Our clinic workshop builds leg braces to order, each for one child.
We need an unpowered walking exoskeleton for rehabilitation: two leg braces, pelvis to foot, joined at the pelvis, for a child of about six to eight with weak legs.

1. About 30 a year, each scaled to its wearer.
2. Wearer up to 30 kg. Reference child: hip joints 610 mm and knees 350 mm above the floor, leg centres 188 mm apart, hips up to 250 mm wide. The thigh is slim, 80 mm wide at 400 mm height and 95 mm at 520 mm. Calf 80 mm deep by 75 mm wide; foot 200 mm long.
3. It must follow growth with hand tools and no new parts: thigh up to 45 mm longer, shin over a range of 35 mm, in steps of 15 mm or less.
4. Hips and knees move only fore and aft. Hip at least 80 degrees forward and 20 back; knee from straight to at least 100. Ankle held square.
5. The straight knee must carry the standing child and not give way as the heel lands, yet bend freely in the swing. The child can't work a catch.
6. Strength: 11 N m against the straight knee, 12 N m against the hip's end of travel, 300 N on either foot.
7. A tired child must be able to sink back into a support behind the seat, 150 N on each side.
8. Empty, the brace stands by itself.
9. At most 3 kg, and at most 400 mm wide to pass between a walker's rails.
10. Thigh and calf padding comes out for washing without tools. Indoor use, with sweat and damp wiping.
11. We have what an orthotics workshop has: ovens and vacuum forming, sewing, welding, a lathe and mill, sheet-metal tools and printers. Suppliers do moulding, casting, laminating, laser cutting, powder printing and coating.

## Design

**What loads a leg that has no motor**

The wearer's muscles or a therapist's hands move the joints, so the structure has to resist the stops, the feet and the seat support. In what follows, distances run from the line of the leg bars, positive to the rear.

The worst knee load comes from the toe. The front tread ends at −122 mm and the hip is at −8 mm, 610 mm up. The line between them passes 72 mm ahead of a knee pivot at +17 mm. Half the body weight there gives 150 × 0.072 = 10.8 N m, which agrees with the brief's 11 N m. A child with all 300 N on one toe doubles that, so I want two hinges to share it.

**One bar or two beside each knee**

A single outer bar is lighter and leaves the inner thigh free. But when the brace carries weight in place of the child's own leg, the floor pushes in the leg's centre, 50 mm from the bar, and 300 N there is 15 N m sideways. A bar of 18 × 4.76 mm yields sideways at about 12 N m (51 mm³ × 240 MPa). A thicker bar would hold, but its hinge, 10 mm thick, would take the couple as at least 15 / 0.010 = 1,500 N. Two bars put the load between them, but a rigid band behind the thigh must still be sized and added to tie their shells together. It must widen by 2 × 54 × sin 4° = 7.5 mm, as the shells move apart with growth. Each leg therefore has an outer and an inner bar with a hinge in each. Between the boots' inner bosses 188 − 2 × 57 = 74 mm stays free.

The bars are 6061-T6. In the walking plane, at a hole, 11 N m on 253 mm³ is 43 MPa if one bar takes it all. That is close to the strength of printed PETG and far below the metal's 240 MPa. Steel would add about 370 g over eight bars (72,300 mm³ × 5.15 g/cm³) and use up nearly all of the 3 kg.

**A knee to hold without a catch**

A drop lock is sure, but somebody has to release it at every step or every seat, which the brief rules out. I set the pivot 17 mm behind the bars instead. Weight then passes ahead of it and presses the two knuckles onto their stop.

Heel landing is the hard case. With a full-length heel tread ending at 68 mm, the line to the hip passes 7 mm behind the pivot and the knee folds. I end the tread at 42 mm and bevel the boot 15 degrees beyond, and the line passes 3.7 mm ahead. With the pivot on the bars' own line it would still pass 13 mm behind.

The knuckles are half lapped, 10 mm thick in all, milled from 6061-T6 and hard anodised. A stainless bearing nut is pressed into one and the other turns on its nose. A disc spring between them takes up end play. Three of the four hinges are the same pieces. The price is that the right outer hinge stands 5 mm further out than its bar.

**Hips: one hinge a side, so a fork**

The hip has no inner partner. The band's load comes down at 159 mm from the wearer's centre, and the outer bar's middle is at 143.6 mm, so 150 N makes 150 × 0.0154 = 2.3 N m sideways. A half lap would take this on one thin cheek. I put the upper link's 8 mm eye between two cheeks, in a fork 16.4 mm thick. One cheek is milled with the lower link and the other is screwed on, so that the hinge can be stacked from one side. The lower link's tang is centred on the eye, so the same link fits both hips.

The upper link's fan sinks into a pocket whose wall stops flexion at 90 degrees. The fans' rear edges meet at 22 degrees of extension, so that a loaded seat support can't tip the band further back. The tangs, 24 × 6 mm, see 12 N m on 572 mm³, or 21 MPa. The seat support can bring 28 N m, which is 49 MPa there and 18 MPa on the stop's faces, 12 × 8 mm and 16 mm from the pivot.

The lock nut tightens on a brass sleeve 0.4 mm longer than the fork, so it can't squeeze the cheeks. A disc spring gives about 0.35 N m of drag by estimate. The empty band asks for about 0.11 N m at each hip.

**Getting a foot into a rigid ankle**

A weak foot can't be pushed down a closed boot that is square at the ankle. The boot is a rear shell with the sole, and a front cover lifts off. Three straps hold it. The cover sits on a 4 mm lip, so it needs no fasteners of its own.

The shell wall is 3.5 mm and the cover 2.5 mm. The floor is 10 mm thick and ribbed under the heel. Both pieces are powder-printed PA12: at 275 mm the boot is taller than the common 250 mm of bench filament printers, and powder carries its overhangs without supports. With 300 N on the toe I estimate 8 MPa of tension in the floor, to be tested.

**Length that follows growth**

The bars slide in sockets and one M4 screw sets each. The thigh lengthens by six steps of 9 mm, and 30 mm of bar is still in the shell at the end (84 − 54). The shin goes one step of 13 mm longer or two shorter. Above the knuckles the thigh bars lean out 4 degrees each to follow the thigh.

**Band, seat support and padding**

The pelvic band is two PETG halves, printed on edge so that the layers run round the hips. They lap at the rear, bonded and drawn together by four screws, and can be set to the child's width before bonding only by scaling the print. The thigh shells are PETG too, printed upright with the sockets along the build.

Webbing runs hang from the band and join a strap behind the thighs. Each run loops round a 5 mm steel pin outside its slot, so the pull presses the pin onto the band. Even as a point load over the pin's full 40 mm, 150 N gives 122 MPa.

Thigh wraps and calf liners are cloth-faced foam, 4 mm thick, held by hook and loop.

**Making thirty, each a different size**

No piece earns a mould. What touches the child is printed or cut from sheet and scaled with the file. Hinges stay one size: knuckles and hip links are milled, bearing nuts and sleeves are turned, and bars, cheeks and buckles are laser-cut. Bought parts are mostly M4 screws, disc springs, shims, pins and hook tape. There are no cables.

**Assembly and service**

Treads and footbed are bonded to the boot. The inner knee hinge goes into the boot first, because its length screw is sunk inside the calf and a hex key reaches it through the outer row of holes. The outer hinge, thigh shells and hip hinge follow. Each leg then gets its cover, padding and straps. The band is lowered onto the upper tangs, and the seat support goes on last. To reset the inner shin bar later, the liner and the outer bar's length screw come out first.

**Check against the brief**

- Volume and scaling (1): met; no tooling is tied to a size.
- Fit (2): met for the reference child. Inside the padding the thigh has 80 mm at 400 mm height and 97 at 520, for 80 and 95; the calf has 2 × (47.5 − 3.5 − 4) = 80 mm by about 90 where the liner laps in front, for 75 by 80; the footbed is 225 − 2 × 3.5 = 218 mm long, for 200. The hip pivot screws are 25 mm long and end 1.6 mm beyond their nuts, toward the wearer, about 17 mm clear of 250 mm hips. Screws of 30 mm would end 6.6 mm beyond and could dig in in a fall. A stouter thigh needs a brace scaled to it.
- Growth (3): met; thigh 54 mm, shin 39 mm, steps of 9 and 13 mm. Because the thigh bars lean, the full 54 mm also brings each knee 54 × sin 4° = 3.8 mm nearer the middle.
- Movement (4): hip met, 90 forward and 22 back. Knee met as drawn, 125 degrees at the reference length with the thigh straps shut, and about 107 at the shortest shin, where the boot sits 26 mm nearer the thigh. There its rear rim turns 44 degrees to the pivot's height and 63 to the strap. A rim 13 mm higher would turn 36 and 59, about 95 in all, so the rim is cut low behind and the liner is trimmed level with it. The thigh band still to come may take no more than 7 of the 107 degrees. Ankle met.
- Knee without a catch (5): missed in long steps, else to be tested. The margin at heel landing is only 3.7 mm at the reference lengths. It falls to 1.4 mm with the thigh 54 mm longer, and to 0.4 mm with the shortest shin as well. It is lost if the leg lands more than 15 degrees from upright. The child then falls, so the outer hinges must become stance-control joints, which lock by themselves at landing and free the swing. They must turn on the inner hinges' axis, suit a fixed ankle and share the 0.4 kg left with the thigh bands.
- Strength (6): missed sideways: without a thigh band, 300 N on a foot puts 15 N m on an outer bar that yields at about 12. The band's section, its fastenings in both shells and its room behind the bent knee are still to be worked out. Met by calculation in the tangs and, in the walking plane, in the bars; printed sockets and boot to be proof-loaded. The knuckles' stop faces, pivots and screws have no sum yet for the 11 N m; it must be worked out before release. The sockets are not calculated for sideways loads, yet the hip puts about 2.3 N m on them whenever the seat support is loaded; that is to be tested too.
- Seat support (7): to be tested; only the pin and the hip links are shown to hold. The webbing pulls about 60 mm behind the hip axis, so 150 N tips the band back with 9 N m at each hip. If the child's body and the strap's screws in the thigh shells don't hold it, the band turns to the hip's stop at 22 degrees, where the lever is about 93 mm. With a stop at 48 degrees it would be about 115 mm. With one foot behind the other, one hip's stop takes both sides' pull, so each must hold 2 × 150 × 0.093 = 28 N m, as must the band and shells. The links do, at 49 MPa; the printed band and shells are to be proof-loaded with it.
- Standing empty (8): to be tested; it rests on friction.
- Mass (9): met by estimate for the present pieces; to be added up again with the new knee joints and thigh bands. My budget was 2.25 kg; the pieces add up to 0.375 + 2 × 0.40 + 2 × 0.705 = 2.6 kg. Width met, 346 mm.
- Washing (10): met for wraps and liners; the footbeds are bonded and can only be wiped. The band's four screws are stainless, as blackened steel would need drying after sweat. The other metals are stainless, brass, or painted or anodised aluminium, but sweat can seize stainless screws in aluminium threads, so the length screws need anti-seize grease whenever they are set.

The stance-control joints and the thigh bands are not in the model that follows yet. No child should wear the brace until they are made and the open tests are passed.

design.py (build123d, millimetres) builds the pieces and their assembly, and ends with product, the parts list, where each made piece names the folder of its shop programs. Its other words: bodies: what moves as one, the first standing still; joins: how the copies of a body hold; joints: a tree, each at 0 in the pose drawn; holds_by: the pair that keeps a setting, or hand, or load; lifted: off the floor for this move; stops: copies that meet at the end of a range; order: each copy with the way it comes from, and how far; show: about six seconds of the product at work; slings: cloth or cord fast to two bodies; carries: the load of its use; yearly: how many are made in a year; spec: the ratings, loads, sizes and flows of such a product. Part 1 of 2:

FILE: design.py
"""Passive hip-knee-ankle-foot exoskeleton for a child. x to the rear, y to the wearer's right, z up."""

import functools
import math
from bisect import bisect
from itertools import accumulate

from build123d import *


# Skeleton
HANDS = {"left": -1, "right": 1}
LEG_Y = 94  # centre of each leg
KNEE_X, KNEE_Z = 17, 350  # the pivot lies behind the bars, so the wearer's weight holds the knee straight
HIP_X, HIP_Y, HIP_Z = -8, 159, 610
BAND_LEAN = 14  # the band leans back from the thighs
HIP_FLEXION = 90  # enough to sit; the stop lies inside the lower fan
KNEE_FLEXION = {"left": 146, "right": 125}  # a knee bends until its boot meets the shut thigh straps or, with these open, the seat strap

# Fits and fasteners
PLAY = 0.4  # of a bar in its socket
M4, M4_PITCH, M4_CLEAR = 4, 0.7, 4.5
SUNK_D = 9  # head of an ISO 10642 M4 screw
TAPPING_D, TAPPING_L, TAPPING_PILOT, TAPPING_SEAT_D = 4.2, 13, 3.4, 9  # screws in the prints
CUTTER_R = 1.7  # milled inside corners
PIVOT_D, PIVOT_PLAY, PIVOT_PRESS = 6, 0.08, 0.02  # to the reamed bores, which hard anodising then closes by 0.025
EDGE = 0.3  # chamfer on turned pieces
THRUST_BORE, THRUST_D, THRUST_T, SHIM_T = 6.1, 12, 0.5, 0.3  # DIN 988 rings
WASHER_T, HIP_WASHER_D, HIP_WASHER_T, NUT_H = 0.8, 12, 1.6, 5
STRAP_WASHER_D, STRAP_WASHER_T = 12, 1  # ISO 7093

# Knee hinge
KNUCKLE_T, KNUCKLE_W, KNUCKLE_L, KNUCKLE_R = 10, 24, 46, 16
KNUCKLE_NOSE, KNUCKLE_NECK, KNUCKLE_BROW, NECK_R = 27, 21.5, 9, 5  # stop corner ahead of the pivot; rear and front corner below it
DISC_BORE, DISC_D, DISC_T, DISC_FREE, DISC_FITTED = 6.2, 12.5, 0.35, 0.8, 0.6  # DIN 2093 C 12.5 between the cheeks, 120 N as fitted
CHEEK = (KNUCKLE_T - DISC_FITTED - SHIM_T) / 2
CHANNEL_FROM, KNUCKLE_SCREWS = 21, (28, 40)  # from the pivot
CHANNEL_PLAY = 0.3
FLANGE_D, FLANGE_T, FLANGE_SEAT_D, NUT_SLOT_W, NUT_SLOT_DEPTH = 9, 1.5, 9.5, 1.6, 1  # bearing nut
NUT_L, NUT_SEAT_L = KNUCKLE_T - FLANGE_T, CHEEK - 0.4

# Bars
BAR_W, BAR_T, BAR_OFF = 18, 4.76, 52  # 3/16 inch plate; BAR_OFF: the outer face from the leg's centre
BAR_CORNERS = 2, 4  # in the knuckle, and at the free end
FLARE, CRANK_Z, CRANK_R = 4, 399, 15  # above the knuckles the thigh bars lean apart, as the thigh widens
SHIN_PITCH, SHIN_HOLES, SHIN_TOP_HOLE, SHIN_BAR_END = 13, 5, 269, 233
SHIN_SET, SHIN_SOCKET = SHIN_TOP_HOLE - SHIN_PITCH, SHIN_BAR_END - 2 * SHIN_PITCH - 1  # the socket takes the bar two holes deeper
THIGH_PITCH, THIGH_HOLES, THIGH_SET, THIGH_BAR_END = 9, 7, 476, 486

# Hip hinge
LOWER_FAN_R, UPPER_FAN_R, EYE_R, FAN_T, FAN_CORNER, TANG_ROOT = 25.5, 23.5, 8, 8, 1.5, 3
HIP_DISC_T, HIP_DISC_FREE, HIP_DISC_FITTED = 0.5, 0.85, 0.65  # DIN 2093 B 12.5, its rim on the cheek and its greased small end on the shim, 230 N as fitted
FORK_FACE, HIP_CHEEK_T = -8, 3.42
POCKET_FLOOR, CHEEK_SEAT = -FAN_T / 2 - THRUST_T, FAN_T / 2 + SHIM_T + HIP_DISC_FITTED
POCKET_R, POCKET_HUB, POCKET_MOUTH = 24, 10, 20  # the upper fan sinks into the lower one; the rim stands back so many degrees for the tang
FORK_T = CHEEK_SEAT + HIP_CHEEK_T - FORK_FACE
LOWER_FAN, UPPER_FAN = (3, 29), (0, 7)  # the front and the rear edge stand back so far from square to the tang
TANG_W, TANG_T, TANG_PITCH, TANG_END = 24, 6, 10, 9
LOWER_TANG, LOWER_HOLE, LOWER_HOLES = 78, 30, 5  # lengths from the pivot
UPPER_TANG, UPPER_HOLE, UPPER_HOLES = 80, 35, 4
LOWER_ROW = [LOWER_HOLE + k * TANG_PITCH for k in range(LOWER_HOLES)]
UPPER_ROW = [UPPER_HOLE + k * TANG_PITCH for k in range(UPPER_HOLES)]
LOWER_SET, UPPER_SET = LOWER_ROW[-2:], UPPER_ROW[-2:]  # tapped M4
TANG_SCREW_SEAT = 6  # the lower tang's screws are sunk in the thigh shell's hollow, so far from the tang
CHEEK_SCREWS, CHEEK_HOLE_DEPTH = [(1, -18), (12, -13.5)], 9
HIP_EXTENSION = LOWER_FAN[1] + UPPER_FAN[1] - BAND_LEAN
SLEEVE_PROUD, SLEEVE_BORE = 0.4, 4.2  # the lock nut is tightened on the sleeve, which is longer than the painted fork, so it can't bind the hip
SLEEVE_L = FORK_T + SLEEVE_PROUD
HIP_SCREW_L = 25

# Pelvic band, about the hip axis and square to the upper tangs
BAND_T, BAND_Y, BAND_BACK, BAND_CORNER, BAND_FLAT = 10, 143, 75, 70, 20
BAND_BOTTOM, BAND_FRONT, BAND_HEEL = 43, -17, 17
BAND_UPPER = [(BAND_FRONT, 50), (-13, 72), (0, 97), (24, 125), (54, 144), (90, 152)]
BAND_LOWER = [(BAND_HEEL, BAND_BOTTOM), (31, 59), (48, 75), (68, 88), (90, 93)]
BAND_BOSS = [(50, -16, 16, 173), (61, -16, 17, 173), (72, -15.5, 18, 170), (83, -10.5, 20, 165), (91, 0, 21, 159), (96, 10, 22, 152)]  # height, front, rear, outer face
BAND_SLOT_Y, BAND_SLOT_L, BAND_SLOT_W, BAND_SLOTS_Z = 41, 32, 4.5, (116, 126)
BAND_SCREW_SEAT, BAND_SCREW_D = 4, 7.4  # over the tang
TANG_FACE = HIP_Y - FAN_T / 2 + TANG_T  # outer face of the upper tangs
HANGER_AT, HANGER_Z, HANGER_SLANT, HANGER_W, HANGER_L = 24, 112, 45, 4, 29  # the sling's slot: degrees round the corner, height, slope, width, length
PIN_D, PIN_L, PIN_PAD, PIN_SCREW = 5, 40, 12, 24  # the sling's pin lies sunk in a pad outside the slot, its ends under two washers
LAP_PEG_D, LAP_PEG_H, LAP_PEGS_Z = 6, 2.5, (108, 134)
LAP_Z, LAP_RAMP, LAP_GRIP = (96, 148), 58, 5.5  # the right half's tongue behind the left half: its heights, where it runs out, its thickness under the screws
LAP_SCREWS = [(y, z) for y in (-12, 12) for z in (105, 139)]

# Thigh shells. Rows: height; x of front edge, crest and rear edge; outer face from the leg's centre
THIGH_R, HOLLOW_X, HOLLOW_R = 45, 4, 70  # the shells' hollow at the bars' crank: from the leg's centre, its middle, its radius
SHELL_BOTTOM, SHELL_TOP, INNER_TOP = 402, 574, 520
SHELL = [
    (398, -25, 0, 24, 57.5),
    (440, -31, 0, 27, 60.5),
    (476, -34, -1, 29, 64),
    (490, -35, -3, 30, 66.5),
    (535, -41, -8, 34, 74),
    (580, -47, -8, 38, 75),
]
SHELL_EDGE = [(-25, SHELL_BOTTOM, 10), (24, SHELL_BOTTOM, 12), (29, 480, 600), (38, SHELL_TOP, 20), (-47, SHELL_TOP, 7), (-35, 500, 300), (-33, 455, 300)]  # x, z, corner radius
SHELL_RIM, SHELL_TRIM, SHELL_ROUND = (8, 13), 2, 2  # SHELL_RIM: thickness of the front and the rear edge
INNER_FRONT, INNER_REAR, INNER_T, INNER_CORNER, INNER_ROUND = -23, 25, 4.5, 12, 1.5
RIB_OFF, RIB_TOP, RIB_W, RIB_FOOT, RIB_R = 57, 488, 25, 34, 5  # the inner shell's rib over the bar
SPOT_D, SPOT_OFF = 8.6, 57.5  # seat of the length screw
SEAT_PAD_X, SEAT_SCREW_Y, SEAT_SCREW_PITCH = 30, 56, 15  # the seat strap is screwed to a flat on the outer shell's rear edge

# Boot. Rings: front x and z, rear x and z, half width, fullness, narrowing toward the heel, splay
BOOT = [
    (-154, 3, 71, 3, 45, 2.7, 0.14, 1),
    (-155, 17, 76, 11, 47, 2.7, 0.14, 1),
    (-151, 31, 78, 19, 46.5, 2.6, 0.11, 1),
    (-138, 44, 79, 26, 44.5, 2.4, 0.03, 1),
    (-112, 52, 78, 33, 43, 2.2, -0.04, 1),
    (-79, 57, 76, 42, 42, 2.1, -0.06, 0.95),
    (-51, 63, 72, 53, 40.5, 2.1, -0.05, 0.9),
    (-33, 76, 66, 72, 38.5, 2.1, -0.02, 0.8),
    (-24, 98, 61, 96, 37.5, 2.1, 0, 0.7),
    (-23, 125, 60, 125, 38.5, 2.1, 0, 0.5),
    (-28, 170, 64, 170, 43, 2.2, 0, 0.25),
    (-34, 215, 69, 215, 47, 2.3, 0, 0),
    (-36, 250, 72, 250, 47.5, 2.4, 0, 0),
    (-36, 290, 69, 290, 47.5, 2.4, 0, 0),
]
BOOT_TOP, BOOT_WALL, COVER_WALL, SOLE_T, BOOT_FLOOR, FOOTBED_T = 277, 3.5, 2.5, BOOT[0][1], 13, 3
REAR_RIM = 273  # low enough for the knee to bend beyond 100 degrees with the shortest shin
COLLAR = [(-45, 286, 0), (-19, BOOT_TOP, 20), (19, BOOT_TOP, 30), (48, REAR_RIM, 60), (80, REAR_RIM, 0)]  # the rim rises ahead of the bosses and falls behind them: x, z, corner radius
HEEL_X, BALL_X, ROCKER = 42, -122, 15  # the tread ends here and the boot is bevelled beyond, so that the load at heel strike passes ahead of the knee
FLUTE_X, FLUTE_L, FLUTE_W, FLUTE_PITCH, FLUTES, FLUTE_DEPTH = -5, 82, 12, 15, 4, 6  # the floor is ribbed under the heel's tread
SPLAY, SPLAY_AT = 0.05, -100  # the foot points inward about this x
RIM_Z, TOE_X = 17, -134
SEAM = [(-64, RIM_Z, 60), (-4, 44, 22), (-2, 80, 60), (8, 112, 60), (9, 154, 30), (-11, 196, 40), (-17, 240, 100)]  # x, z, corner radius
SEAM_GAP, LIP, LIP_PLAY = 0.8, 4, 0.3
BOSS_BOTTOM, BOSS_OFF, BOSS_ROUND, SUNK_OFF = 203, 57, 2.5, 43.5
BOSS_PLAN = [(-20, 20, 0), (-27, 32, 3), (-14, BOSS_OFF, 14), (14, BOSS_OFF, 25), (38, 42, 3), (36, 20, 0)]
VENT_W = 3
SHIN_VENTS = [((7, 266), (13, 256), (16, 243)), ((17, 236), (17, 222), (16, 209)), ((15, 203), (14, 195), (12, 187)), ((12, 181), (10, 168), (9, 156)), ((8, 150), (7, 138), (7, 126)), ((7, 120), (7, 109), (8, 98))]  # y, z
FOOT_VENTS = [((-128, 23), (-119, 28), (-109, 31)), ((-103, 32), (-94, 31), (-84, 27)), ((-74, 20), (-63, 14), (-52, 11))]  # x, y

# Soft goods
STRAP_W, STRAP_T, SLING_W, PAD_T = 30, 1.5, 25, 4
STRAP_GAP = 0.1  # between sewn layers
HOOK_L, HOOK_T = 50, 1  # the limb straps are loop-faced webbing, and shut by a tab of hook tape sewn under the tail
PAD_TAPE_L, PAD_TAPE_W, PAD_TAPE_Z = 100, 12, 460  # hook tape stuck in each thigh shell, mated with loop tape sewn on the wrap
FOOT_STRAP_X, WAY_W, WAY_R = -82, 94, 8  # it passes under the boot between the two treads, round eased edges
BUCKLE_T, BUCKLE_BAR, BUCKLE_SPAN, BUCKLE_WEB, BUCKLE_RIM = 3.04, 3.5, 15, 4.5, 3.5
BUCKLE_SLOT, BUCKLE_INSIDE, BUCKLE_SLOT_R, BUCKLE_CORNER = (BUCKLE_SPAN - BUCKLE_BAR - BUCKLE_WEB) / 2, STRAP_W + 3, 1.5, 2
BUCKLE_LOOP = 4  # inside a strap's turn round a bar
WRAP_Y, WRAP_R, WRAP_BACK, WRAP_Z = THIGH_R - HOOK_T - PAD_T / 2, 39, 2 * HOLLOW_X, 401  # a wrap's two sides lean apart with the shells, from this height
WRAP_C = WRAP_Y - WRAP_R
BINDING_W, BINDING_T = 3.5, 0.5  # round the wraps' edges; the liners have plain cut edges for their overlock stitch
WRAPS = {  # wheels from the inner flap to the outer one; the pattern (length, height)
    "right": (
        [(-45, 13, 0), (-19, -7, 28), (0, -WRAP_C, WRAP_R), (WRAP_BACK, -WRAP_C, WRAP_R), (WRAP_BACK, WRAP_C, WRAP_R), (3, WRAP_Y - 20, 20), (-50, 33, -18), (-130, 28, 0)],
        [(1, 100), (10, 76), (14, 50), (22, 15), (36, -7), (52, -12), (70, -2), (90, 1), (120, 0), (157, 0), (210, -7), (258, -13), (273, -5), (278, 16), (281, 37), (290, 45), (306, 50), (323, 63), (338, 74),
         (347, 83), (347, 96), (329, 122), (301, 136), (273, 134), (231, 113), (195, 112), (157, 119), (115, 127), (67, 140), (37, 133), (12, 119)],
    ),
    "left": (
        [(-94, 16, 0), (0, WRAP_C, -WRAP_R), (WRAP_BACK, WRAP_C, -WRAP_R), (WRAP_BACK, -WRAP_C, -WRAP_R), (3, 20 - WRAP_Y, -20), (-85, 11, 0)],
        [(1, 120), (7, 67), (12, 32), (24, 5), (46, -8), (83, -1), (130, 0), (170, 0), (225, -6), (270, -15), (288, -13), (302, 2), (315, 21), (329, 39), (337, 51), (337, 60),
         (329, 88), (319, 116), (301, 127), (265, 119), (215, 114), (170, 119), (125, 127), (73, 140), (30, 142), (8, 135)],
    ),
}
SEAM_AT, SEAM_L, SEAM_TURN = 2, 37, 16  # a thigh strap's start along the wrap's flat, its run there, and its turn beyond when shut
THIGH_STRAPS = {  # height, and the wheels over the outer shell
    "upper": (446, [(24.5, 56, 4.5), (-2, 27.5, 36.5), (-28, 43, 7)]),
    "lower": (414, [(23, 54, 4), (-1.5, 31, 30), (-22, 44, 8)]),
}
LINER_BOTTOM, LINER_TOP = 212, {"left": 291, "right": 301}
LINER_TRIM = [(14, KNEE_Z, 0), (30, REAR_RIM, 10), (80, REAR_RIM, 0), (80, KNEE_Z, 0)]  # cut away behind, level with the boot's rim: x, z, corner radius
LINER_TAPE_L, LINER_TAPE_AT, LINER_TAPE_TURN = 36, (35, 41.2, 253), 12  # a liner hangs on hook tape behind each boss, and comes out to free the inner length screw
SEAT_Z, SEAT_X, SEAT_FLAT, SEAT_BEND, SEAT_END = 513, 29, 36, 8, 68
SEAT_SLACK = [(66, 54), (57, 74)]  # on each side it bows out round the first point and in round the second, so that the legs can stride
SOLE_INSET = 3
OPEN_STRAPS = {  # bends
    "upper": [(28, 48, -181, 2), (76, 2, 32, 60), (147, 45, -43, 60), (231, -34, -23, 60), (338, -1, 182, 2.5), (467, -24, 21, 60), (496, -1, 10, 60)],
    "lower": [(24, 43, -178, 1.5), (59, 1, -17, 60), (133, 40, 65, 60), (222, -16, -20, 60), (266, -23, -8, 60), (427, -1, 185, 5)],
}
HANGER_TACK = 16  # the loop's end lies doubled so far inside the band
HANGERS = {  # droop from the slot, length beyond the bar tack, bends
    "left": (20, 250, [(29, -47, -115, 5), (54, -20, -8, 18), (62, -13, -8, 18), (78, -31, 29, 18), (133, 52, 54, 18), (196, -41, -20, 18)]),
    "right": (8, 247, [(18, 32, -85, 5), (53, -35, -22, 18), (72, -27, 48, 18), (123, 46, -55, 18), (187, -47, 51, 18), (222, -1, -14, 18)]),
}


def polar(r, degrees):
    return r * math.cos(math.radians(degrees)), r * math.sin(math.radians(degrees))


def side(y):
    """A sketch plane seen from the left: its x is x, its y is z, and it extrudes toward -y."""
    return Plane.XZ.offset(-y)


def belt(wheels):
    """Lines and arcs round circles (x, y, r): r > 0 turns left, r < 0 right, r = 0 is a point."""
    edges, last = [], None
    for (x0, y0, r0), (x1, y1, r1) in zip(wheels, wheels[1:]):
        way = math.atan2(y1 - y0, x1 - x0) - math.asin((r1 - r0) / math.hypot(x1 - x0, y1 - y0))
        on = lambda x, y, r, a: (x + r * math.sin(a), y - r * math.cos(a))
        if r0 and last is not None:
            turn = (way - last) % math.copysign(math.tau, r0)
            edges.append(Edge.make_three_point_arc(*(on(x0, y0, r0, last + turn * k / 2) for k in range(3))))
        edges.append(Edge.make_line(on(x0, y0, r0, way), on(x1, y1, r1, way)))
        last = way
    return edges


def wheel(before, corner, after, r):
    """The circle that rounds a corner."""
    a, b = (Vector(*corner[:2]) - Vector(*before[:2])).normalized(), (Vector(*after[:2]) - Vector(*corner[:2])).normalized()
    centre = Vector(*corner[:2]) + (b - a).normalized() * r / math.cos(math.radians(a.get_angle(b)) / 2)
    return centre.X, centre.Y, math.copysign(r, a.cross(b).Z)


def rounded_polygon(corners):
    """A face through corners (x, y, radius)."""
    start = ((corners[0][0] + corners[-1][0]) / 2, (corners[0][1] + corners[-1][1]) / 2, 0)
    wheels = [wheel(corners[k - 1], c, corners[(k + 1) % len(corners)], c[2]) if c[2] else c for k, c in enumerate(corners)]
    face = Face(Wire(belt([start, *wheels, start]))).clean()
    return face if face.normal_at().Z > 0 else -face


def even(rows, count, reach):
    """Rows at even steps, on curves that pass through the given ones and never overshoot them."""
    steps = [reach(a, b) for a, b in zip(rows, rows[1:])]
    rates = [[(v - u) / h for u, v in zip(a, b)] for a, b, h in zip(rows, rows[1:], steps)]
    slopes = [rates[0], *([2 * p * q / (p + q) if p * q > 0 else 0 for p, q in zip(a, b)] for a, b in zip(rates, rates[1:])), rates[-1]]
    run, out = [0, *accumulate(steps)], []
    for i in range(count):
        s = i * run[-1] / (count - 1)
        k = min(bisect(run, s), len(steps)) - 1
        t, h = (s - run[k]) / steps[k], steps[k]
        out.append([(1 + 2 * t) * (1 - t) ** 2 * a + t * (1 - t) ** 2 * h * p + t * t * (3 - 2 * t) * b + t * t * (t - 1) * h * q for a, b, p, q in zip(rows[k], rows[k + 1], slopes[k], slopes[k + 1])])
    return out


def oval(fullness, count):
    """Points round a unit oval, from the rear: fullness 2 is a circle, more is squarer."""
    ways = [polar(1, 360 * k / count) for k in range(count)]
    return [(c / size, s / size) for c, s in ways for size in [(abs(c) ** fullness + abs(s) ** fullness) ** (1 / fullness)]]


def ring(points):
    return Wire([Edge.make_spline(points, periodic=True, parameters=list(range(len(points) + 1)))])


def perforate(y, depth, d, places):
    """Holes along y, from that face toward +y (a negative depth: toward -y)."""
    return [Solid.make_cylinder(d / 2, abs(depth), Plane((x, y, z), z_dir=(0, math.copysign(1, depth), 0))) for x, z in places]


def countersink(place):
    """For an ISO 10642 M4 screw whose head's top lies there."""
    depth = (SUNK_D - M4) / 2
    return place * Solid.make_cone(M4 / 2, SUNK_D / 2, depth, Plane.XY.offset(-depth)).fuse(Solid.make_cylinder(SUNK_D / 2, 2 * depth))


def facing(way, x, y, z):
    """Its z points along y, that way."""
    return Location((x, y, z), (-90 * way, 0, 0))


def leaning(way):
    """What the crank of the thigh bar on that side of a leg does to all above it."""
    return Location((0, way * BAR_OFF, CRANK_Z), (-way * FLARE, 0, 0)) * Pos(0, -way * BAR_OFF, -CRANK_Z)


def socket(x, y, width, thickness, mouth, bottom):
    """Room for a bar whose outer face bears at y and which lies toward +y of it, with a lead-in at the mouth."""
    way = math.copysign(1, bottom - mouth)
    levels = [(mouth - way, 0.8), (mouth, 0.8), (mouth + way * 1.2, 0), (bottom, 0)]
    return Solid.make_loft([Wire.make_rect(width + PLAY + 2 * flare, thickness + PLAY + 2 * flare, Plane((x, y + (thickness + PLAY) / 2, z))) for z, flare in levels], ruled=True)


def tang_socket(x, y, mouth, bottom):
    """The same for a hip tang, with its round end."""
    middle = bottom - math.copysign(TANG_W / 2, bottom - mouth)
    with BuildSketch(side(y + TANG_T + PLAY), mode=Mode.PRIVATE) as end:
        with Locations((x, middle)):
            RectangleRounded(TANG_W + PLAY, TANG_W, TANG_END)
    return [socket(x, y, TANG_W, TANG_T, mouth, middle), Solid.extrude(end.sketch.face(), (0, -TANG_T - PLAY, 0))]


def mirrored(part):
    with BuildPart() as other:
        add(part.mirror(Plane.XZ))
    return other.part


# Knee hinge. The pivot is the origin; the face with the channel is y = 0, the back y = KNUCKLE_T.


def knuckle_outline(way):
    """way: -1 with the shank down, 1 with it up."""
    front, rear = -KNEE_X - KNUCKLE_W / 2, -KNEE_X + KNUCKLE_W / 2
    nose, brow, heel, back = (-KNUCKLE_NOSE, 0, 0), (front, way * KNUCKLE_BROW), (front, way * KNUCKLE_L), (rear, way * KNUCKLE_L)
    neck = (rear + NECK_R, way * KNUCKLE_NECK, way * NECK_R)
    path = [nose, wheel(nose, brow, heel, 20), wheel(brow, heel, back, 1), wheel(heel, back, (rear, 0), 1), neck, (0, 0, -way * KNUCKLE_R), nose]
    face = Face(Wire(belt(path)))
    return face if face.normal_at().Z > 0 else -face


def knuckle(way, cap):
    """A cap knuckle has its cheek on the channel's side, a base knuckle at the back."""
    lap = KNUCKLE_T if cap else KNUCKLE_T - CHEEK
    with BuildPart() as part:
        extrude(side(KNUCKLE_T) * knuckle_outline(way), KNUCKLE_T)
        with BuildSketch(side(lap)):
            add(knuckle_outline(-way))
            Circle(KNUCKLE_R + PLAY)
            with Locations((KNUCKLE_R - 3, 0)):
                Rectangle(2 * KNUCKLE_R, 2 * KNUCKLE_L)
        extrude(amount=KNUCKLE_T - CHEEK, mode=Mode.SUBTRACT)
        with BuildSketch(side(BAR_T)):
            with Locations((-KNEE_X, way * (CHANNEL_FROM + KNUCKLE_L / 2))):
                RectangleRounded(BAR_W + CHANNEL_PLAY, KNUCKLE_L, CUTTER_R)
        extrude(amount=BAR_T, mode=Mode.SUBTRACT)
        add(perforate(0, KNUCKLE_T, M4, [(-KNEE_X, way * z) for z in KNUCKLE_SCREWS]), mode=Mode.SUBTRACT)
        add(perforate(0, KNUCKLE_T, PIVOT_D, [(0, 0)]), mode=Mode.SUBTRACT)
        add(perforate(0 if cap else KNUCKLE_T - FLANGE_T, FLANGE_T, FLANGE_SEAT_D, [(0, 0)]), mode=Mode.SUBTRACT)
    return part.part


def make_cap_knuckle():
    return knuckle(-1, True)


def make_base_knuckle():
    return knuckle(1, False)


def make_mirrored_cap_knuckle():
    return knuckle(1, True)


def make_mirrored_base_knuckle():
    return knuckle(-1, False)


def make_bearing_nut():
    # Tapped M4, and chased once in place. Its seat is pressed into one knuckle, and the other turns on its nose, hard anodised and in PTFE grease; a screwdriver holds it by the slot
    seat, journal = (PIVOT_D + PIVOT_PRESS) / 2, (PIVOT_D - PIVOT_PLAY) / 2
    with BuildPart() as part:
        with BuildSketch(Plane.XZ):
            Polygon((M4 / 2, 0), (FLANGE_D / 2, 0), (FLANGE_D / 2, FLANGE_T), (seat, FLANGE_T), (seat, NUT_SEAT_L), (journal, NUT_SEAT_L + EDGE), (journal, NUT_L - EDGE), (journal - EDGE, NUT_L), (M4 / 2, NUT_L), align=None)
        revolve(axis=Axis.Z)
        Box(2 * FLANGE_D, NUT_SLOT_W, 2 * NUT_SLOT_DEPTH, mode=Mode.SUBTRACT)
    return part.part


# Bars. The end in the knuckle is z = 0, the outer face y = 0. The hole for the length screw is tapped M4.

KNUCKLE_ROW = [z - CHANNEL_FROM for z in KNUCKLE_SCREWS]
SHIN_BAR_Z, THIGH_BAR_Z = KNEE_Z - CHANNEL_FROM, KNEE_Z + CHANNEL_FROM
SHIN_BAR_L, THIGH_BAR_L, CRANK_AT = SHIN_BAR_Z - SHIN_BAR_END, THIGH_BAR_END - THIGH_BAR_Z, CRANK_Z - THIGH_BAR_Z
SHIN_BAR_ROW = [SHIN_BAR_Z - SHIN_SET - k * SHIN_PITCH for k in range(SHIN_HOLES - 1)]
THIGH_BAR_ROW = [THIGH_SET - THIGH_BAR_Z - k * THIGH_PITCH for k in range(THIGH_HOLES)]
CRANK = Location((0, 0, CRANK_AT), (FLARE, 0, 0)) * Pos(0, 0, -CRANK_AT)


def bar_holes(row):
    return perforate(-1, BAR_T + 2, M4, [(0, row[0])]) + perforate(-1, BAR_T + 2, M4_CLEAR, [(0, z) for z in row[1:]])


def bar_outline(length):
    seated, free = BAR_CORNERS
    return rounded_polygon([(-BAR_W / 2, 0, seated), (BAR_W / 2, 0, seated), (BAR_W / 2, length, free), (-BAR_W / 2, length, free)])


def make_shin_bar():
    with BuildPart() as part:
        extrude(side(BAR_T) * bar_outline(SHIN_BAR_L), BAR_T)
        add(perforate(0, BAR_T, M4_CLEAR, [(0, z) for z in KNUCKLE_ROW]), mode=Mode.SUBTRACT)
        add(bar_holes(SHIN_BAR_ROW), mode=Mode.SUBTRACT)
    return part.part


def make_thigh_bar():
    tip = (CRANK * Pos(0, 0, THIGH_BAR_L)).position
    with BuildPart() as part:
        with BuildLine() as path:
            FilletPolyline((0, 0, 0), (0, 0, CRANK_AT), tip, radius=CRANK_R)
        with BuildSketch():
            Rectangle(BAR_W, BAR_T, align=(Align.CENTER, Align.MIN))
        sweep(path=path.wire())
        for end, r in zip((slice(2), slice(-2, None)), BAR_CORNERS):
            fillet(part.edges().filter_by(lambda e: abs(e.length - BAR_T) < 0.01).sort_by(Axis.Z)[end], r)
        add(perforate(0, BAR_T, M4_CLEAR, [(0, z) for z in KNUCKLE_ROW]), mode=Mode.SUBTRACT)
        add([CRANK * hole for hole in bar_holes(THIGH_BAR_ROW)], mode=Mode.SUBTRACT)
    return part.part


# Hip hinge. The pivot is the origin, in the middle of the upper fan; the left one's outside is -y.


def fan(way, r, front, rear):
    """way: -1 below the pivot, 1 above."""
    corners = polar(r, way * rear), polar(r, way * (180 - front + rear) / 2), polar(r, way * (180 - front))
    face = Face(Wire([Edge.make_line((0, 0), corners[0]), Edge.make_three_point_arc(*corners), Edge.make_line(corners[2], (0, 0))]))
    return face if face.normal_at().Z > 0 else -face


def tang(way, length):
    return rounded_polygon([(-TANG_W / 2, way * 2 * EYE_R, 0), (TANG_W / 2, way * 2 * EYE_R, 0), (TANG_W / 2, way * length, TANG_END), (-TANG_W / 2, way * length, TANG_END)])


def at_radius(sketch, r):
    return sketch.vertices().filter_by(lambda v: abs(math.hypot(v.X, v.Y) - r) < 0.01).sort_by(Axis.X)


def link_outline(way, r, edges, length=0):
    """A fan with its eye and, given a length, its tang."""
    with BuildSketch(mode=Mode.PRIVATE) as outline:
        add(fan(way, r, *edges))
        add(Face(Wire.make_circle(EYE_R)).rotate(Axis.Z, way * 90))
        fillet(at_radius(outline, EYE_R), CUTTER_R)
        fillet(at_radius(outline, r), FAN_CORNER)
        if length:
            add(tang(way, length))
            fillet(at_radius(outline, r)[1:-1], TANG_ROOT)
    return outline.face()


def hip_pocket():
    """Room for the upper fan. Its front wall stops flexion, the fan's rear edge extension"""
    stop = HIP_FLEXION - UPPER_FAN[0] - BAND_LEAN
    with BuildSketch(mode=Mode.PRIVATE) as pocket:
        add(fan(1, LOWER_FAN_R + 1, -POCKET_MOUTH, -LOWER_FAN[1]))
        add(fan(-1, POCKET_R, 0, 180 - stop))
        fillet(at_radius(pocket, POCKET_R)[-1], CUTTER_R)
        Circle(POCKET_HUB)
    return pocket.face()


def make_lower_hip_link():
    with BuildPart() as part:
        extrude(side(CHEEK_SEAT) * link_outline(-1, LOWER_FAN_R, LOWER_FAN), CHEEK_SEAT - FORK_FACE)
        extrude(side(TANG_T / 2) * link_outline(-1, LOWER_FAN_R, LOWER_FAN, LOWER_TANG), TANG_T)
        extrude(side(CHEEK_SEAT) * hip_pocket(), CHEEK_SEAT - POCKET_FLOOR, mode=Mode.SUBTRACT)
        add(perforate(FORK_FACE, FORK_T, PIVOT_D, [(0, 0)]), mode=Mode.SUBTRACT)
        add(perforate(CHEEK_SEAT, -CHEEK_HOLE_DEPTH, M4, CHEEK_SCREWS), mode=Mode.SUBTRACT)
        for z in LOWER_ROW:
            add(perforate(-TANG_T / 2, TANG_T, M4 if z in LOWER_SET else M4_CLEAR, [(0, -z)]), mode=Mode.SUBTRACT)
    return part.part


def make_hip_cheek():
    with BuildPart() as part:
        extrude(side(CHEEK_SEAT + HIP_CHEEK_T) * link_outline(-1, LOWER_FAN_R, LOWER_FAN), HIP_CHEEK_T)
        add(perforate(CHEEK_SEAT, HIP_CHEEK_T, PIVOT_D, [(0, 0)]), mode=Mode.SUBTRACT)
        add(perforate(CHEEK_SEAT, HIP_CHEEK_T, M4_CLEAR, CHEEK_SCREWS), mode=Mode.SUBTRACT)
    return part.part


@functools.cache
def make_left_upper_hip_link():
    with BuildPart() as part:
        extrude(side(FAN_T / 2) * link_outline(1, UPPER_FAN_R, UPPER_FAN), FAN_T)
        extrude(side(FAN_T / 2) * link_outline(1, UPPER_FAN_R, UPPER_FAN, UPPER_TANG), TANG_T)
        add(perforate(-FAN_T / 2, FAN_T, PIVOT_D, [(0, 0)]), mode=Mode.SUBTRACT)
        for z in UPPER_ROW:
            add(perforate(-FAN_T / 2, FAN_T, M4 if z in UPPER_SET else M4_CLEAR, [(0, z)]), mode=Mode.SUBTRACT)
    return part.part


def make_right_upper_hip_link():
    return mirrored(make_left_upper_hip_link())


def make_hip_sleeve():
    # The upper link's eye turns on it, hard anodised and with a film of PTFE grease in its bore
    with BuildPart() as part:
        Cylinder((PIVOT_D - PIVOT_PLAY) / 2, SLEEVE_L, align=(Align.CENTER, Align.CENTER, Align.MIN))
        chamfer(part.edges().filter_by(GeomType.CIRCLE), EDGE)
        Cylinder(SLEEVE_BORE / 2, 3 * SLEEVE_L, mode=Mode.SUBTRACT)
    return part.part


# Pelvic band. The origin is on the hip axis, midway between the hips.


def hanger_slot():
    """On the band's left inner face: x along the slot, z outward."""
    out = Vector(*polar(1, HANGER_AT - 90))
    spot = Vector(BAND_BACK - BAND_CORNER, BAND_CORNER - BAND_Y, HANGER_Z) + out * BAND_CORNER
    along = Vector(0, 0, 1).cross(out) * math.cos(math.radians(HANGER_SLANT)) + Vector(0, 0, math.sin(math.radians(HANGER_SLANT)))
    return Plane(spot, x_dir=along, z_dir=out)


def pin_bed():
    """In the middle of the left sling pin: x outward, z along the pin."""
    slot = hanger_slot()
    return Plane(slot.offset(PIN_PAD - PIN_D / 2).origin, x_dir=slot.z_dir, z_dir=slot.x_dir)


@functools.cache
def band_half():
    """What both halves share, drawn as the left one."""
    corner = (BAND_BACK - BAND_CORNER, BAND_CORNER - BAND_Y)
    inside = belt([(BAND_FRONT - 5, -BAND_Y, 0), (*corner, BAND_CORNER), (BAND_BACK, BAND_FLAT, 0)])
    outside = belt([(BAND_FRONT - 5, -BAND_Y - BAND_T, 0), (*corner, BAND_CORNER + BAND_T), (BAND_BACK + BAND_T, BAND_FLAT, 0)])
    plan = Face(Wire([*inside, Edge.make_line(inside[-1] @ 1, outside[-1] @ 1), *outside, Edge.make_line(outside[0] @ 0, inside[0] @ 0)]))
    with BuildPart() as part:
        extrude(plan, BAND_UPPER[-1][1] + 5, dir=(0, 0, 1))
        with BuildSketch(side(2 * BAND_FLAT)):
            with BuildLine():
                Spline(*BAND_UPPER)
                Line(BAND_UPPER[-1], BAND_LOWER[-1])
                Spline(*BAND_LOWER)
                Polyline(BAND_LOWER[0], (BAND_FRONT + 2, BAND_BOTTOM), BAND_UPPER[0])
            make_face()
        extrude(amount=2 * BAND_Y, mode=Mode.INTERSECT)
        fillet([e for e in part.edges() if e.length > BAND_T + 1 and e.center().Z > BAND_UPPER[0][1] and abs(e.tangent_at().Z) < 0.99 and e.center().Y < BAND_FLAT - 1], 2.5)
        root = BAND_Y + BAND_T / 2
        add(Solid.make_loft([(Pos(0, 0, z) * rounded_polygon([(x0, -root, 0), (x0, -y, min(3, (y - root) / 3)), (x1, -y, min(9, (y - root) / 2.2)), (x1, -root, 0)])).outer_wire() for z, x0, x1, y in BAND_BOSS]))
        add(tang_socket(0, -TANG_FACE, BAND_BOSS[0][0], UPPER_TANG + PLAY), mode=Mode.SUBTRACT)
        add(perforate(1 - BAND_Y, -BAND_Y, M4_CLEAR, [(0, z) for z in UPPER_SET]), mode=Mode.SUBTRACT)
        add(perforate(-TANG_FACE - BAND_SCREW_SEAT, -BAND_Y, BAND_SCREW_D, [(0, z) for z in UPPER_SET]), mode=Mode.SUBTRACT)
        with BuildSketch(hanger_slot().offset(PIN_PAD)) as pad:
            SlotCenterToCenter(2 * PIN_SCREW, STRAP_WASHER_D + 2)
        extrude(amount=-BAND_T / 2 - 1)
        extrude(pad.sketch, BAND_T, mode=Mode.SUBTRACT)
        with BuildSketch(hanger_slot()):
            SlotOverall(HANGER_L, HANGER_W)
        extrude(amount=PIN_PAD, both=True, mode=Mode.SUBTRACT)
        for d, length in ((PIN_D + PLAY / 2, PIN_L + PLAY), (PIN_D + 2 * STRAP_T + 2, HANGER_L - 2)):  # beds for the pin and for the loop round it
            with BuildSketch(pin_bed()):
                with Locations((d / 2, 0)):
                    SlotCenterToCenter(d, d)
            extrude(amount=length / 2, both=True, mode=Mode.SUBTRACT)
        with BuildSketch(hanger_slot().offset(PIN_PAD)):
            with GridLocations(2 * PIN_SCREW, 0, 2, 1):
                Circle(TAPPING_PILOT / 2)
        extrude(amount=STRAP_WASHER_T - TAPPING_L - 0.5, mode=Mode.SUBTRACT)
    return part.part


def band_slots(way):
    with BuildSketch(Plane.YZ.offset(BAND_BACK - BAND_T), mode=Mode.PRIVATE) as slots:
        with Locations(*[(way * BAND_SLOT_Y, z) for z in BAND_SLOTS_Z]):
            SlotOverall(BAND_SLOT_L, BAND_SLOT_W)
    return slots.sketch


# The halves lap at the rear, each at its full thickness. Two pegs set them to each other; they are bonded with methacrylate and drawn tight by four screws
LAP = Plane.YZ.offset(BAND_BACK + BAND_T)


def make_left_band_half():
    with BuildPart() as part:
        add(band_half())
        extrude(band_slots(-1), 3 * BAND_T, mode=Mode.SUBTRACT)
        with BuildSketch(LAP):
            with Locations(*[(0, z) for z in LAP_PEGS_Z]):
                Circle(LAP_PEG_D / 2)
        extrude(amount=LAP_PEG_H)
        chamfer(part.edges().filter_by(GeomType.CIRCLE).group_by(Axis.X)[-1], 0.5)
        with BuildSketch(LAP):
            with Locations(*LAP_SCREWS):
                Circle(TAPPING_PILOT / 2)
        extrude(amount=LAP_GRIP - TAPPING_L - 0.7, mode=Mode.SUBTRACT)
    return part.part


def make_right_band_half():
    back = LAP.origin.X
    with BuildPart() as part:
        add(band_half().mirror(Plane.XZ))
        split(bisect_by=side(BAND_FLAT + PLAY / 2), keep=Keep.BOTTOM)
        tongue = [(back, -BAND_FLAT, 0), (back + BAND_T, -BAND_FLAT, 3), (back + BAND_T, BAND_FLAT + 6, 20), (back, LAP_RAMP, 0)]
        extrude(Pos(0, 0, LAP_Z[0]) * rounded_polygon(tongue), LAP_Z[1] - LAP_Z[0])
        extrude(band_slots(1), 3 * BAND_T, mode=Mode.SUBTRACT)
        with BuildSketch(LAP):
            with Locations((0, LAP_PEGS_Z[0])):
                Circle((LAP_PEG_D + PLAY) / 2)
            with Locations((0, LAP_PEGS_Z[1])):
                SlotCenterToCenter(2, LAP_PEG_D + PLAY, rotation=90)
        extrude(amount=LAP_PEG_H + PLAY, mode=Mode.SUBTRACT)
        with Locations(*[LAP.location * Pos(y, z, BAND_T) for y, z in LAP_SCREWS]):
            CounterBoreHole((TAPPING_D + 2 * PLAY) / 2, TAPPING_SEAT_D / 2, BAND_T - LAP_GRIP, BAND_T)
    return part.part


# Thigh shells and boots. The origin is on the floor under the line of the bars, in the leg's centre; the left leg's outside is -y.


def hollow(x, z):
    """How far the shells' hollow lies from the leg's centre."""
    return THIGH_R + (z - CRANK_Z) * math.tan(math.radians(FLARE)) - HOLLOW_R + math.sqrt(HOLLOW_R**2 - (x - HOLLOW_X) ** 2)


def crescent(z, front, crest, rear, outer):
    """A section of the outer shell; it runs a little past the edges, where the outline trims it."""
    without = lambda x, edge: outer - (outer - hollow(edge, z) - SHELL_RIM[edge > 0]) * ((x - crest) / (edge - crest)) ** 2.6
    spots = [(crest + (edge + math.copysign(SHELL_TRIM, edge) - crest) * k / 5, edge) for edge, steps in ((front, range(5, 0, -1)), (rear, range(6))) for k in steps]
    curves = [Edge.make_spline([(x, -y(x, edge), z) for x, edge in spots], parameters=list(range(len(spots)))) for y in (without, lambda x, edge: hollow(x, z))]
    return Wire([curves[0], Edge.make_line(curves[0] @ 1, curves[1] @ 1), curves[1].reversed(), Edge.make_line(curves[1] @ 0, curves[0] @ 0)])


def bar_socket():
    return socket(0, -BAR_OFF, BAR_W, BAR_T, SHELL_BOTTOM, THIGH_BAR_END + 1)


THIGH_ROW = [(0, THIGH_SET - k * THIGH_PITCH) for k in range(THIGH_HOLES)]


@functools.cache
def outer_shell_body():
    with BuildPart() as part:
        add(Solid.make_loft([crescent(*row) for row in even(SHELL, 16, lambda p, q: q[0] - p[0])]))
        extrude(side(0) * rounded_polygon(SHELL_EDGE), LEG_Y, mode=Mode.INTERSECT)
        fillet(part.faces().sort_by(SortBy.AREA)[-2:].edges(), SHELL_ROUND)
    return part.part


@functools.cache
def make_left_outer_thigh_shell():
    tang_face = LEG_Y - HIP_Y + TANG_T / 2
    with BuildPart() as part:
        add(outer_shell_body())
        for cuts in ([bar_socket()], perforate(2 - THIGH_R, -LEG_Y, M4_CLEAR, THIGH_ROW), perforate(-SPOT_OFF, -LEG_Y, SPOT_D, THIGH_ROW[:1])):
            add([leaning(-1) * cut for cut in cuts], mode=Mode.SUBTRACT)
        add(tang_socket(HIP_X, tang_face - TANG_T - PLAY, SHELL_TOP, HIP_Z - LOWER_TANG - PLAY), mode=Mode.SUBTRACT)
        add(perforate(tang_face - 1, -LEG_Y, M4_CLEAR, [(HIP_X, HIP_Z - z) for z in LOWER_ROW[1:]]), mode=Mode.SUBTRACT)
        add(perforate(tang_face - 1, TANG_W, M4_CLEAR, [(HIP_X, HIP_Z - z) for z in LOWER_SET]), mode=Mode.SUBTRACT)
        add([countersink(facing(1, HIP_X, tang_face + TANG_SCREW_SEAT, HIP_Z - z)) for z in LOWER_SET], mode=Mode.SUBTRACT)
        with BuildSketch(Plane.YZ.offset(SEAT_PAD_X)):
            with Locations((-SEAT_SCREW_Y, SEAT_Z)):
                Rectangle(STRAP_W + 2, STRAP_W + 2)
        extrude(amount=STRAP_W, mode=Mode.SUBTRACT)
        with BuildSketch(Plane.YZ.offset(SEAT_PAD_X)):
            with Locations((-SEAT_SCREW_Y, SEAT_Z)), GridLocations(0, SEAT_SCREW_PITCH, 1, 2):
                Circle(TAPPING_PILOT / 2)
        extrude(amount=1 - TAPPING_L, mode=Mode.SUBTRACT)
    return part.part


def make_right_outer_thigh_shell():
    return mirrored(make_left_outer_thigh_shell())


@functools.cache
def inner_shell_body():
    """It is drawn upright, and leans with its bar."""
    root = THIGH_R + PLAY
    with BuildPart() as rib:
        extrude(Pos(0, 0, SHELL_BOTTOM) * rounded_polygon([(-RIB_FOOT / 2, -root, 0), (-RIB_W / 2, -RIB_OFF, RIB_R), (RIB_W / 2, -RIB_OFF, RIB_R), (RIB_FOOT / 2, -root, 0)]), INNER_TOP - SHELL_BOTTOM)
        extrude(Plane.YZ * rounded_polygon([(0, CRANK_Z, 0), (-LEG_Y, CRANK_Z, 0), (-LEG_Y, RIB_TOP + RIB_OFF - LEG_Y, 0), (0, RIB_TOP + RIB_OFF, 0)]), RIB_FOOT, both=True, mode=Mode.INTERSECT)
        fillet([e for end in (0, -1) for e in rib.faces().sort_by(Axis.Z)[end].edges() if e.center().Y < -root - 1], INNER_ROUND)
    with BuildPart() as part:
        with BuildSketch(Plane.XY.offset(SHELL_BOTTOM)):
            with Locations((HOLLOW_X, HOLLOW_R - THIGH_R)):
                Circle(HOLLOW_R + INNER_T)
                Circle(HOLLOW_R, mode=Mode.SUBTRACT)
        extrude(amount=INNER_TOP - SHELL_BOTTOM)
        outline = rounded_polygon([(INNER_FRONT, SHELL_BOTTOM, INNER_CORNER / 3), (INNER_REAR, SHELL_BOTTOM, INNER_CORNER / 3), (INNER_REAR, INNER_TOP, INNER_CORNER), (INNER_FRONT, INNER_TOP, INNER_CORNER)])
        extrude(side(0) * outline, LEG_Y, mode=Mode.INTERSECT)
        fillet(part.faces().sort_by(SortBy.AREA)[-2:].edges(), INNER_ROUND)
        add(rib.part)
    return part.part


@functools.cache
def make_right_inner_thigh_shell():
    with BuildPart() as part:
        add(inner_shell_body())
        add(bar_socket(), mode=Mode.SUBTRACT)
        add(perforate(2 - THIGH_R, -LEG_Y, M4_CLEAR, THIGH_ROW), mode=Mode.SUBTRACT)
    return part.part


def make_left_inner_thigh_shell():
    return mirrored(make_right_inner_thigh_shell())


def splay(x, share=1):
    return -share * SPLAY * (x - SPLAY_AT)


@functools.cache
def last(depth=0, rings=34, count=36):
    """Rings of points on the left boot, so far under its skin."""
    reach = lambda a, b: math.sqrt(((a[0] - b[0]) / 2.2) ** 2 + (a[1] - b[1]) ** 2) ** 0.75
    grid = []
    for x0, z0, x1, z1, half, fullness, taper, share in even(BOOT, rings, reach):
        grid.append([Vector(x := x0 + (x1 - x0) * (c + 1) / 2, half * s * (1 - taper * c) + splay(x, share), z0 + (z1 - z0) * (c + 1) / 2) for c, s in oval(fullness, count)])
    if not depth:
        return grid
    out = []
    for i, row in enumerate(grid):
        below, above = grid[max(i - 1, 0)], grid[min(i + 1, rings - 1)]
        points = [p - (row[(k + 1) % count] - row[k - 1]).cross(above[k] - below[k]).normalized() * depth for k, p in enumerate(row)]
        out.append([Vector(p.X, p.Y, row[0].Z + (1 if i else -1)) for p in points] if i in (0, rings - 1) else points)
    return out


@functools.cache
def boot_body(depth):
    return Solid.make_loft([ring(row) for row in last(depth)])


def boss(way):
    """The lump that takes a shin bar."""
    with BuildPart() as part:
        extrude(Pos(0, 0, BOSS_BOTTOM) * rounded_polygon([(x, way * y, r) for x, y, r in BOSS_PLAN]), BOOT[-1][1] - BOSS_BOTTOM - 1)
        fillet(part.edges().group_by(Axis.Z)[0], BOSS_ROUND)
    return part.part


@functools.cache
def boot_skin():
    """The left boot's outside."""
    with BuildPart() as part:
        add(boot_body(0))
        for way in (1, -1):
            add(boss(way))
        extrude(side(0) * rounded_polygon([*COLLAR, (COLLAR[-1][0], KNEE_Z, 0), (COLLAR[0][0], KNEE_Z, 0)]), LEG_Y, both=True, mode=Mode.SUBTRACT)
    return part.part


def ahead_of_seam(shift=0, toe=-200):
    """All that lies ahead of and above the seam, moved so far forward."""
    top = KNEE_Z
    corners = [(toe, top, 0), (toe, RIM_Z + shift, 0), *((x - shift * (k > 0), z + shift * (k < 2), r) for k, (x, z, r) in enumerate(SEAM)), (SEAM[-1][0] - shift, top, 0)]
    return Solid.extrude(side(LEG_Y) * rounded_polygon(corners), (0, -2 * LEG_Y, 0))


def beyond(x0=-300, x1=300, z0=-10, z1=400):
    return Solid.make_box(x1 - x0, 4 * LEG_Y, z1 - z0, Plane((x0, -2 * LEG_Y, z0)))


SHIN_ROW = [(0, SHIN_TOP_HOLE - k * SHIN_PITCH) for k in range(SHIN_HOLES)]


@functools.cache
def make_left_boot():
    rebate = ahead_of_seam().cut(boot_body(BOOT_WALL / 2 + LIP_PLAY / 2)).fuse(ahead_of_seam(LIP), beyond(x1=TOE_X + LIP, z0=RIM_Z))
    with BuildPart() as part:
        add(boot_skin())
        add(boot_body(BOOT_WALL) & beyond(z0=BOOT_FLOOR), mode=Mode.SUBTRACT)
        add(rebate, mode=Mode.SUBTRACT)
        for x, way in ((HEEL_X, 1), (BALL_X, -1)):
            run, rise = polar(LEG_Y / 2, ROCKER)
            extrude(side(0) * rounded_polygon([(x, 0, 0), (x + way * run, 0, 0), (x + way * run, rise, 0)]), LEG_Y, both=True, mode=Mode.SUBTRACT)
        with BuildSketch(Plane.XY.offset(SOLE_T)):
            with Locations((FLUTE_X, splay(FLUTE_X))), GridLocations(0, FLUTE_PITCH, 1, FLUTES):
                SlotOverall(FLUTE_L, FLUTE_W)
        extrude(amount=FLUTE_DEPTH, mode=Mode.SUBTRACT)
        with BuildSketch(Plane.YZ.offset(FOOT_STRAP_X)):
            Rectangle(2 * WAY_W, 2 * (SOLE_T + WAY_R))
            with Locations((splay(FOOT_STRAP_X), SOLE_T + 2 * WAY_R)):
                RectangleRounded(WAY_W, 4 * WAY_R + PLAY, WAY_R, mode=Mode.SUBTRACT)
        extrude(amount=STRAP_W / 2 + 1, both=True, mode=Mode.SUBTRACT)
        add([socket(0, y, BAR_W, BAR_T, BOOT_TOP, SHIN_SOCKET) for y in (-BAR_OFF, BAR_OFF - BAR_T)], mode=Mode.SUBTRACT)
        # The inner bar's screw is sunk inside the calf, clear of the other leg; a driver reaches it through the outer row
        add(perforate(-LEG_Y, 2 * LEG_Y, M4_CLEAR, SHIN_ROW), mode=Mode.SUBTRACT)
        add([countersink(facing(-1, x, SUNK_OFF, z)) for x, z in SHIN_ROW], mode=Mode.SUBTRACT)
    return part.part


def make_right_boot():
    return mirrored(make_left_boot())


def vent(points):
    with BuildSketch(mode=Mode.PRIVATE) as sketch:
        SlotArc(Edge.make_three_point_arc(*points), VENT_W)
    return sketch.face()


@functools.cache
def make_left_boot_cover():
    with BuildPart() as part:
        add(boot_skin() & ahead_of_seam(SEAM_GAP, TOE_X))
        add(boot_body(COVER_WALL), mode=Mode.SUBTRACT)
        add(boot_body(BOOT_WALL / 2 - LIP_PLAY / 2).cut(ahead_of_seam(LIP)), mode=Mode.SUBTRACT)
        for way in (1, -1):
            add([Solid.extrude(Plane.YZ.offset(-15) * vent([(way * y, z) for y, z in line]), (-35, 0, 0)) for line in SHIN_VENTS], mode=Mode.SUBTRACT)
            add([Solid.extrude(Plane.XY.offset(RIM_Z + 2 * LIP) * vent([(x, way * y + splay(x)) for x, y in line]), (0, 0, 50)) for line in FOOT_VENTS], mode=Mode.SUBTRACT)
    return part.part


def make_right_boot_cover():
    return mirrored(make_left_boot_cover())


# Webbing and pads are cut flat and take their shape in bends. A blank is its two long edges, its bends, its thickness and the plane in which it starts.
# A bend: the middle of its line along the blank, the line's skew, the angle and the inner radius.


def bent(bend, t, share=1):
    """What that share of a bend does to all beyond it."""
    at, skew, angle, r = bend
    across, width = Vector(*polar(1, skew)), math.radians(abs(angle)) * (r + t / 2)
    centre = Vector(at, 0, math.copysign(r + t / 2, angle)) - across * (width / 2)
    return Pos(centre) * Location((0, 0, 0), across.cross(Vector(0, 0, 1)), angle * share) * Pos(-centre - across * (width * share))


def laid(point, bends, t, plane):
    """Where a point of the blank lies in use."""
    place = plane.location
    for at, skew, angle, r in bends:
        share = 0.5 + (point - Vector(at, 0)).dot(Vector(*polar(1, skew))) / (math.radians(abs(angle)) * (r + t / 2))
        if share > 0:
            place *= bent((at, skew, angle, r), t, min(share, 1))
    return place * Pos(point)

def folded(low, high, bends, t, plane):
    """The blank as it lies in use."""
    edges = [curve.positions([k / 400 for k in range(401)]) for curve in (low, high)]

    def spot(edge, u):
        k = min(int(u), len(edge) - 2)
        return edge[k] + (edge[k + 1] - edge[k]) * (u - k)

    def crossing(edge, bend, share):
        at, skew, angle, r = bend
        past = [(p - Vector(at, 0)).dot(Vector(*polar(1, skew))) - (share - 0.5) * math.radians(abs(angle)) * (r + t / 2) for p in edge]
        k = next(k for k, d in enumerate(past) if d > 0)
        return k - past[k] / (past[k] - past[k - 1])

    def frame(at, u):
        return [(at * Pos(spot(edges[e], u[e]) + Vector(0, 0, w * t / 2))).position for e, w in ((0, -1), (1, -1), (1, 1), (0, 1))]

    place, was, zones = plane.location, (0, 0), []
    for bend in [*bends, None]:
        now = [crossing(e, bend, 0) for e in edges] if bend else (400, 400)
        count = 1 if low.geom_type == GeomType.LINE else 2 + round(max(b - a for a, b in zip(was, now)) / 4)
        zones.append([frame(place, [a + (b - a) * k / count for a, b in zip(was, now)]) for k in range(count + 1)])
        if bend:
            count = max(6, round(math.radians(abs(bend[2])) * bend[3] / 2), round(abs(bend[2]) / 15))
            zones.append([frame(place * bent(bend, t, k / count), [crossing(e, bend, k / count) for e in edges]) for k in range(count + 1)])
            place, was = place * bent(bend, t), [crossing(e, bend, 1) for e in edges]
    skin = [Face(Wire.make_polygon(zones[k][k])) for k in (0, -1)]
    for zone in zones:
        rails = [Edge.make_spline(list(points), parameters=list(range(len(zone)))) for points in zip(*zone)]
        skin += [Face.make_surface_from_curves(rails[k - 1], rails[k]) for k in range(4)]
    with BuildPart() as part:
        add(Solid(Shell(skin)), clean=False)
    return part.part


def strip(length, width):
    return [Edge.make_line((0, v), (length, v)) for v in (-width / 2, width / 2)]


def unrolled(wheels, t, plane):
    """Length, bends and starting plane of a band that runs round these wheels, standing square on the plane."""
    path = belt(wheels)
    run = [0, *accumulate(e.length for e in path)]
    bends = [((run[k] + run[k + 1]) / 2, 0, -math.degrees(path[k].length / w[2]), abs(w[2]) - t / 2) for k, w in zip(range(1, len(path), 2), wheels[1:])]
    start = Plane(path[0] @ 0, x_dir=path[0] % 0, z_dir=(path[0] % 0).cross(Vector(0, 0, 1)))
    return run[-1], bends, Plane(plane.location * start.location)


def band(wheels, width, t, plane):
    length, bends, start = unrolled(wheels, t, plane)
    return *strip(length, width), bends, t, start


def swept(wheels, width, t, plane):
    """The same band as a solid."""
    path = Wire(belt(wheels))
    with BuildPart() as part:
        sweep(Face.make_rect(width, t, Plane(plane.from_local_coords(path @ 0), x_dir=plane.z_dir, z_dir=plane.from_local_coords(path % 0) - plane.origin)), plane.location * path)
    return part.part


def make_hook_tab(wheels, width, t, plane):
    """The hook tape under that band's tail."""
    path = Wire(belt(wheels))
    tail = path.trim(1 - HOOK_L / path.length, 1)
    start = tail @ 0 + Vector(0, 0, 1).cross(tail % 0) * math.copysign((t + HOOK_T) / 2, wheels[-2][2])
    with BuildPart() as part:
        sweep(plane.location * Face.make_rect(width, HOOK_T, Plane(start, x_dir=(0, 0, 1), z_dir=tail % 0)), plane.location * tail)
    return part.part


def make_tape(length, width):
    """Hook tape that lies flat on z = 0."""
    with BuildPart() as part:
        Box(length, width, HOOK_T, align=(Align.CENTER, Align.CENTER, Align.MIN))
    return part.part


def girdle(points, ways, off, flat, first=None):
    """Wheels for a band that lies so far off these points. It has a flat facing each of the ways; first: the length of the first one."""
    lines = [(c, s, max(p.X * c + p.Y * s for p in points) + off) for c, s in (polar(1, way) for way in ways)]
    corners = [Vector((h * s2 - h2 * s) / (c * s2 - c2 * s), (h2 * c - h * c2) / (c * s2 - c2 * s)) for (c, s, h), (c2, s2, h2) in zip(lines, lines[1:] + lines[:1])]
    room = [((b - a).length - (first if first and k == 0 else flat)) / 2 for k, (a, b) in enumerate(zip(corners[-1:] + corners, corners))]
    wheels = []
    for k, corner in enumerate(corners):
        after = (k + 1) % len(ways)
        turn = (ways[after] - ways[k]) % 360
        r = min(room[k], room[after]) / math.tan(math.radians(turn) / 2)
        wheels.append(wheel(tuple(corners[k - 1]), tuple(corner), tuple(corners[after]), r if turn < 60 else min(r, WAY_R - STRAP_T)))
    return wheels


def beside(wheel, other, length):
    """The point so far along the run that leaves the wheel for the other."""
    run = belt([wheel, other])[0]
    return *tuple(run @ 0 + (run % 0) * length)[:2], 0


# Boot straps: one end is sewn round a bar of the buckle, the other passes round the second bar and back onto itself, hook on loop.
# Each: its plane, the way that its buckle faces, 1 or -1 for the way it runs, how many corners its tail covers, and how far the tail and the sewn end run on.


def lying(z, tilt=0):
    return Plane(Location((0, 0, z), (0, tilt, 0)))


BOOT_STRAPS = {
    "left shin": (lying(145), 100, -1, 3, 12, 2),
    "left ankle": (lying(86, 5), 100, -1, 4, 22, 2),
    "left foot": (Plane.YZ.offset(FOOT_STRAP_X), 182, 1, 4, 24, 2),
    "right shin": (lying(168, -7), -100, 1, 3, 14, 2),
    "right ankle": (lying(77, 11), -88, 1, 3, 4, 2),
    "right foot": (Plane.YZ.offset(FOOT_STRAP_X), 138, 1, 2, 24, 12),
}


@functools.cache
def buckled(name):
    """The strap and its buckle's place, on the boot that it is named for."""
    plane, facing, way, covered, tip, stitched = BOOT_STRAPS[name]
    plane, facing = (plane, facing) if way > 0 else (Plane(plane.origin, plane.x_dir, -plane.z_dir), -facing)
    hand = -1 if "right" in name else 1
    skin = [Vector(p.X, hand * p.Y, p.Z) - plane.origin for row in last(0, 120, 72) for p in row]
    points = [Vector(p.dot(plane.x_dir), p.dot(plane.y_dir)) for p in skin if abs(p.dot(plane.z_dir)) <= STRAP_W / 2 + 1]
    if "foot" in name:
        ways = [facing, *(facing + (w - facing) % 360 for w in sorted((-90, 0, 25, 50, 70, 90, 110, 135, 180), key=lambda w: (w - facing) % 360) if 30 < (w - facing) % 360 < 330)]
    else:
        ways = [facing, *(facing + 45 + 27 * k for k in range(11))]
    wheels = girdle(points, ways, STRAP_T / 2, STRAP_T + 0.5, BUCKLE_SPAN + 4)
    seat = belt([wheels[-1], wheels[0]])[0]
    out, r = (seat % 0).cross(Vector(0, 0, 1)), (BUCKLE_LOOP + STRAP_T) / 2
    middle = seat @ 0.5 + out * r
    bars = [(*tuple(middle + (seat % 0) * (d * BUCKLE_SPAN / 2))[:2], -r) for d in (1, -1)]
    over = [(x, y, -r - STRAP_T - HOOK_T) for x, y, r in wheels]
    sewn = [(x, y, r + STRAP_T + STRAP_GAP) for x, y, r in wheels[:2]]
    tail = over[: -covered - 1 : -1]
    path = [beside(*sewn, stitched), (*sewn[0][:2], -sewn[0][2]), bars[0], *wheels, bars[1], *tail, beside(tail[-1], over[-covered - 1], tip)]
    return (path, STRAP_W, STRAP_T, plane), plane.location * Plane(middle, x_dir=seat % 0, z_dir=out).location


def boot_strap(name):
    return buckled(name)[0]


def make_buckle():
    """Its z points away from the boot, its x along the strap."""
    with BuildPart() as part:
        with BuildSketch():
            RectangleRounded(BUCKLE_SPAN + BUCKLE_BAR, BUCKLE_INSIDE + 2 * BUCKLE_RIM, BUCKLE_CORNER)
            with GridLocations(BUCKLE_WEB + BUCKLE_SLOT, 0, 2, 1):
                RectangleRounded(BUCKLE_SLOT, BUCKLE_INSIDE, BUCKLE_SLOT_R, mode=Mode.SUBTRACT)
        extrude(amount=BUCKLE_T / 2, both=True)
    return part.part


def spread(z):
    """How far the centre of the curve of a wrap's side lies from the leg's centre."""
    return WRAP_C + (z - WRAP_Z) * math.tan(math.radians(FLARE))
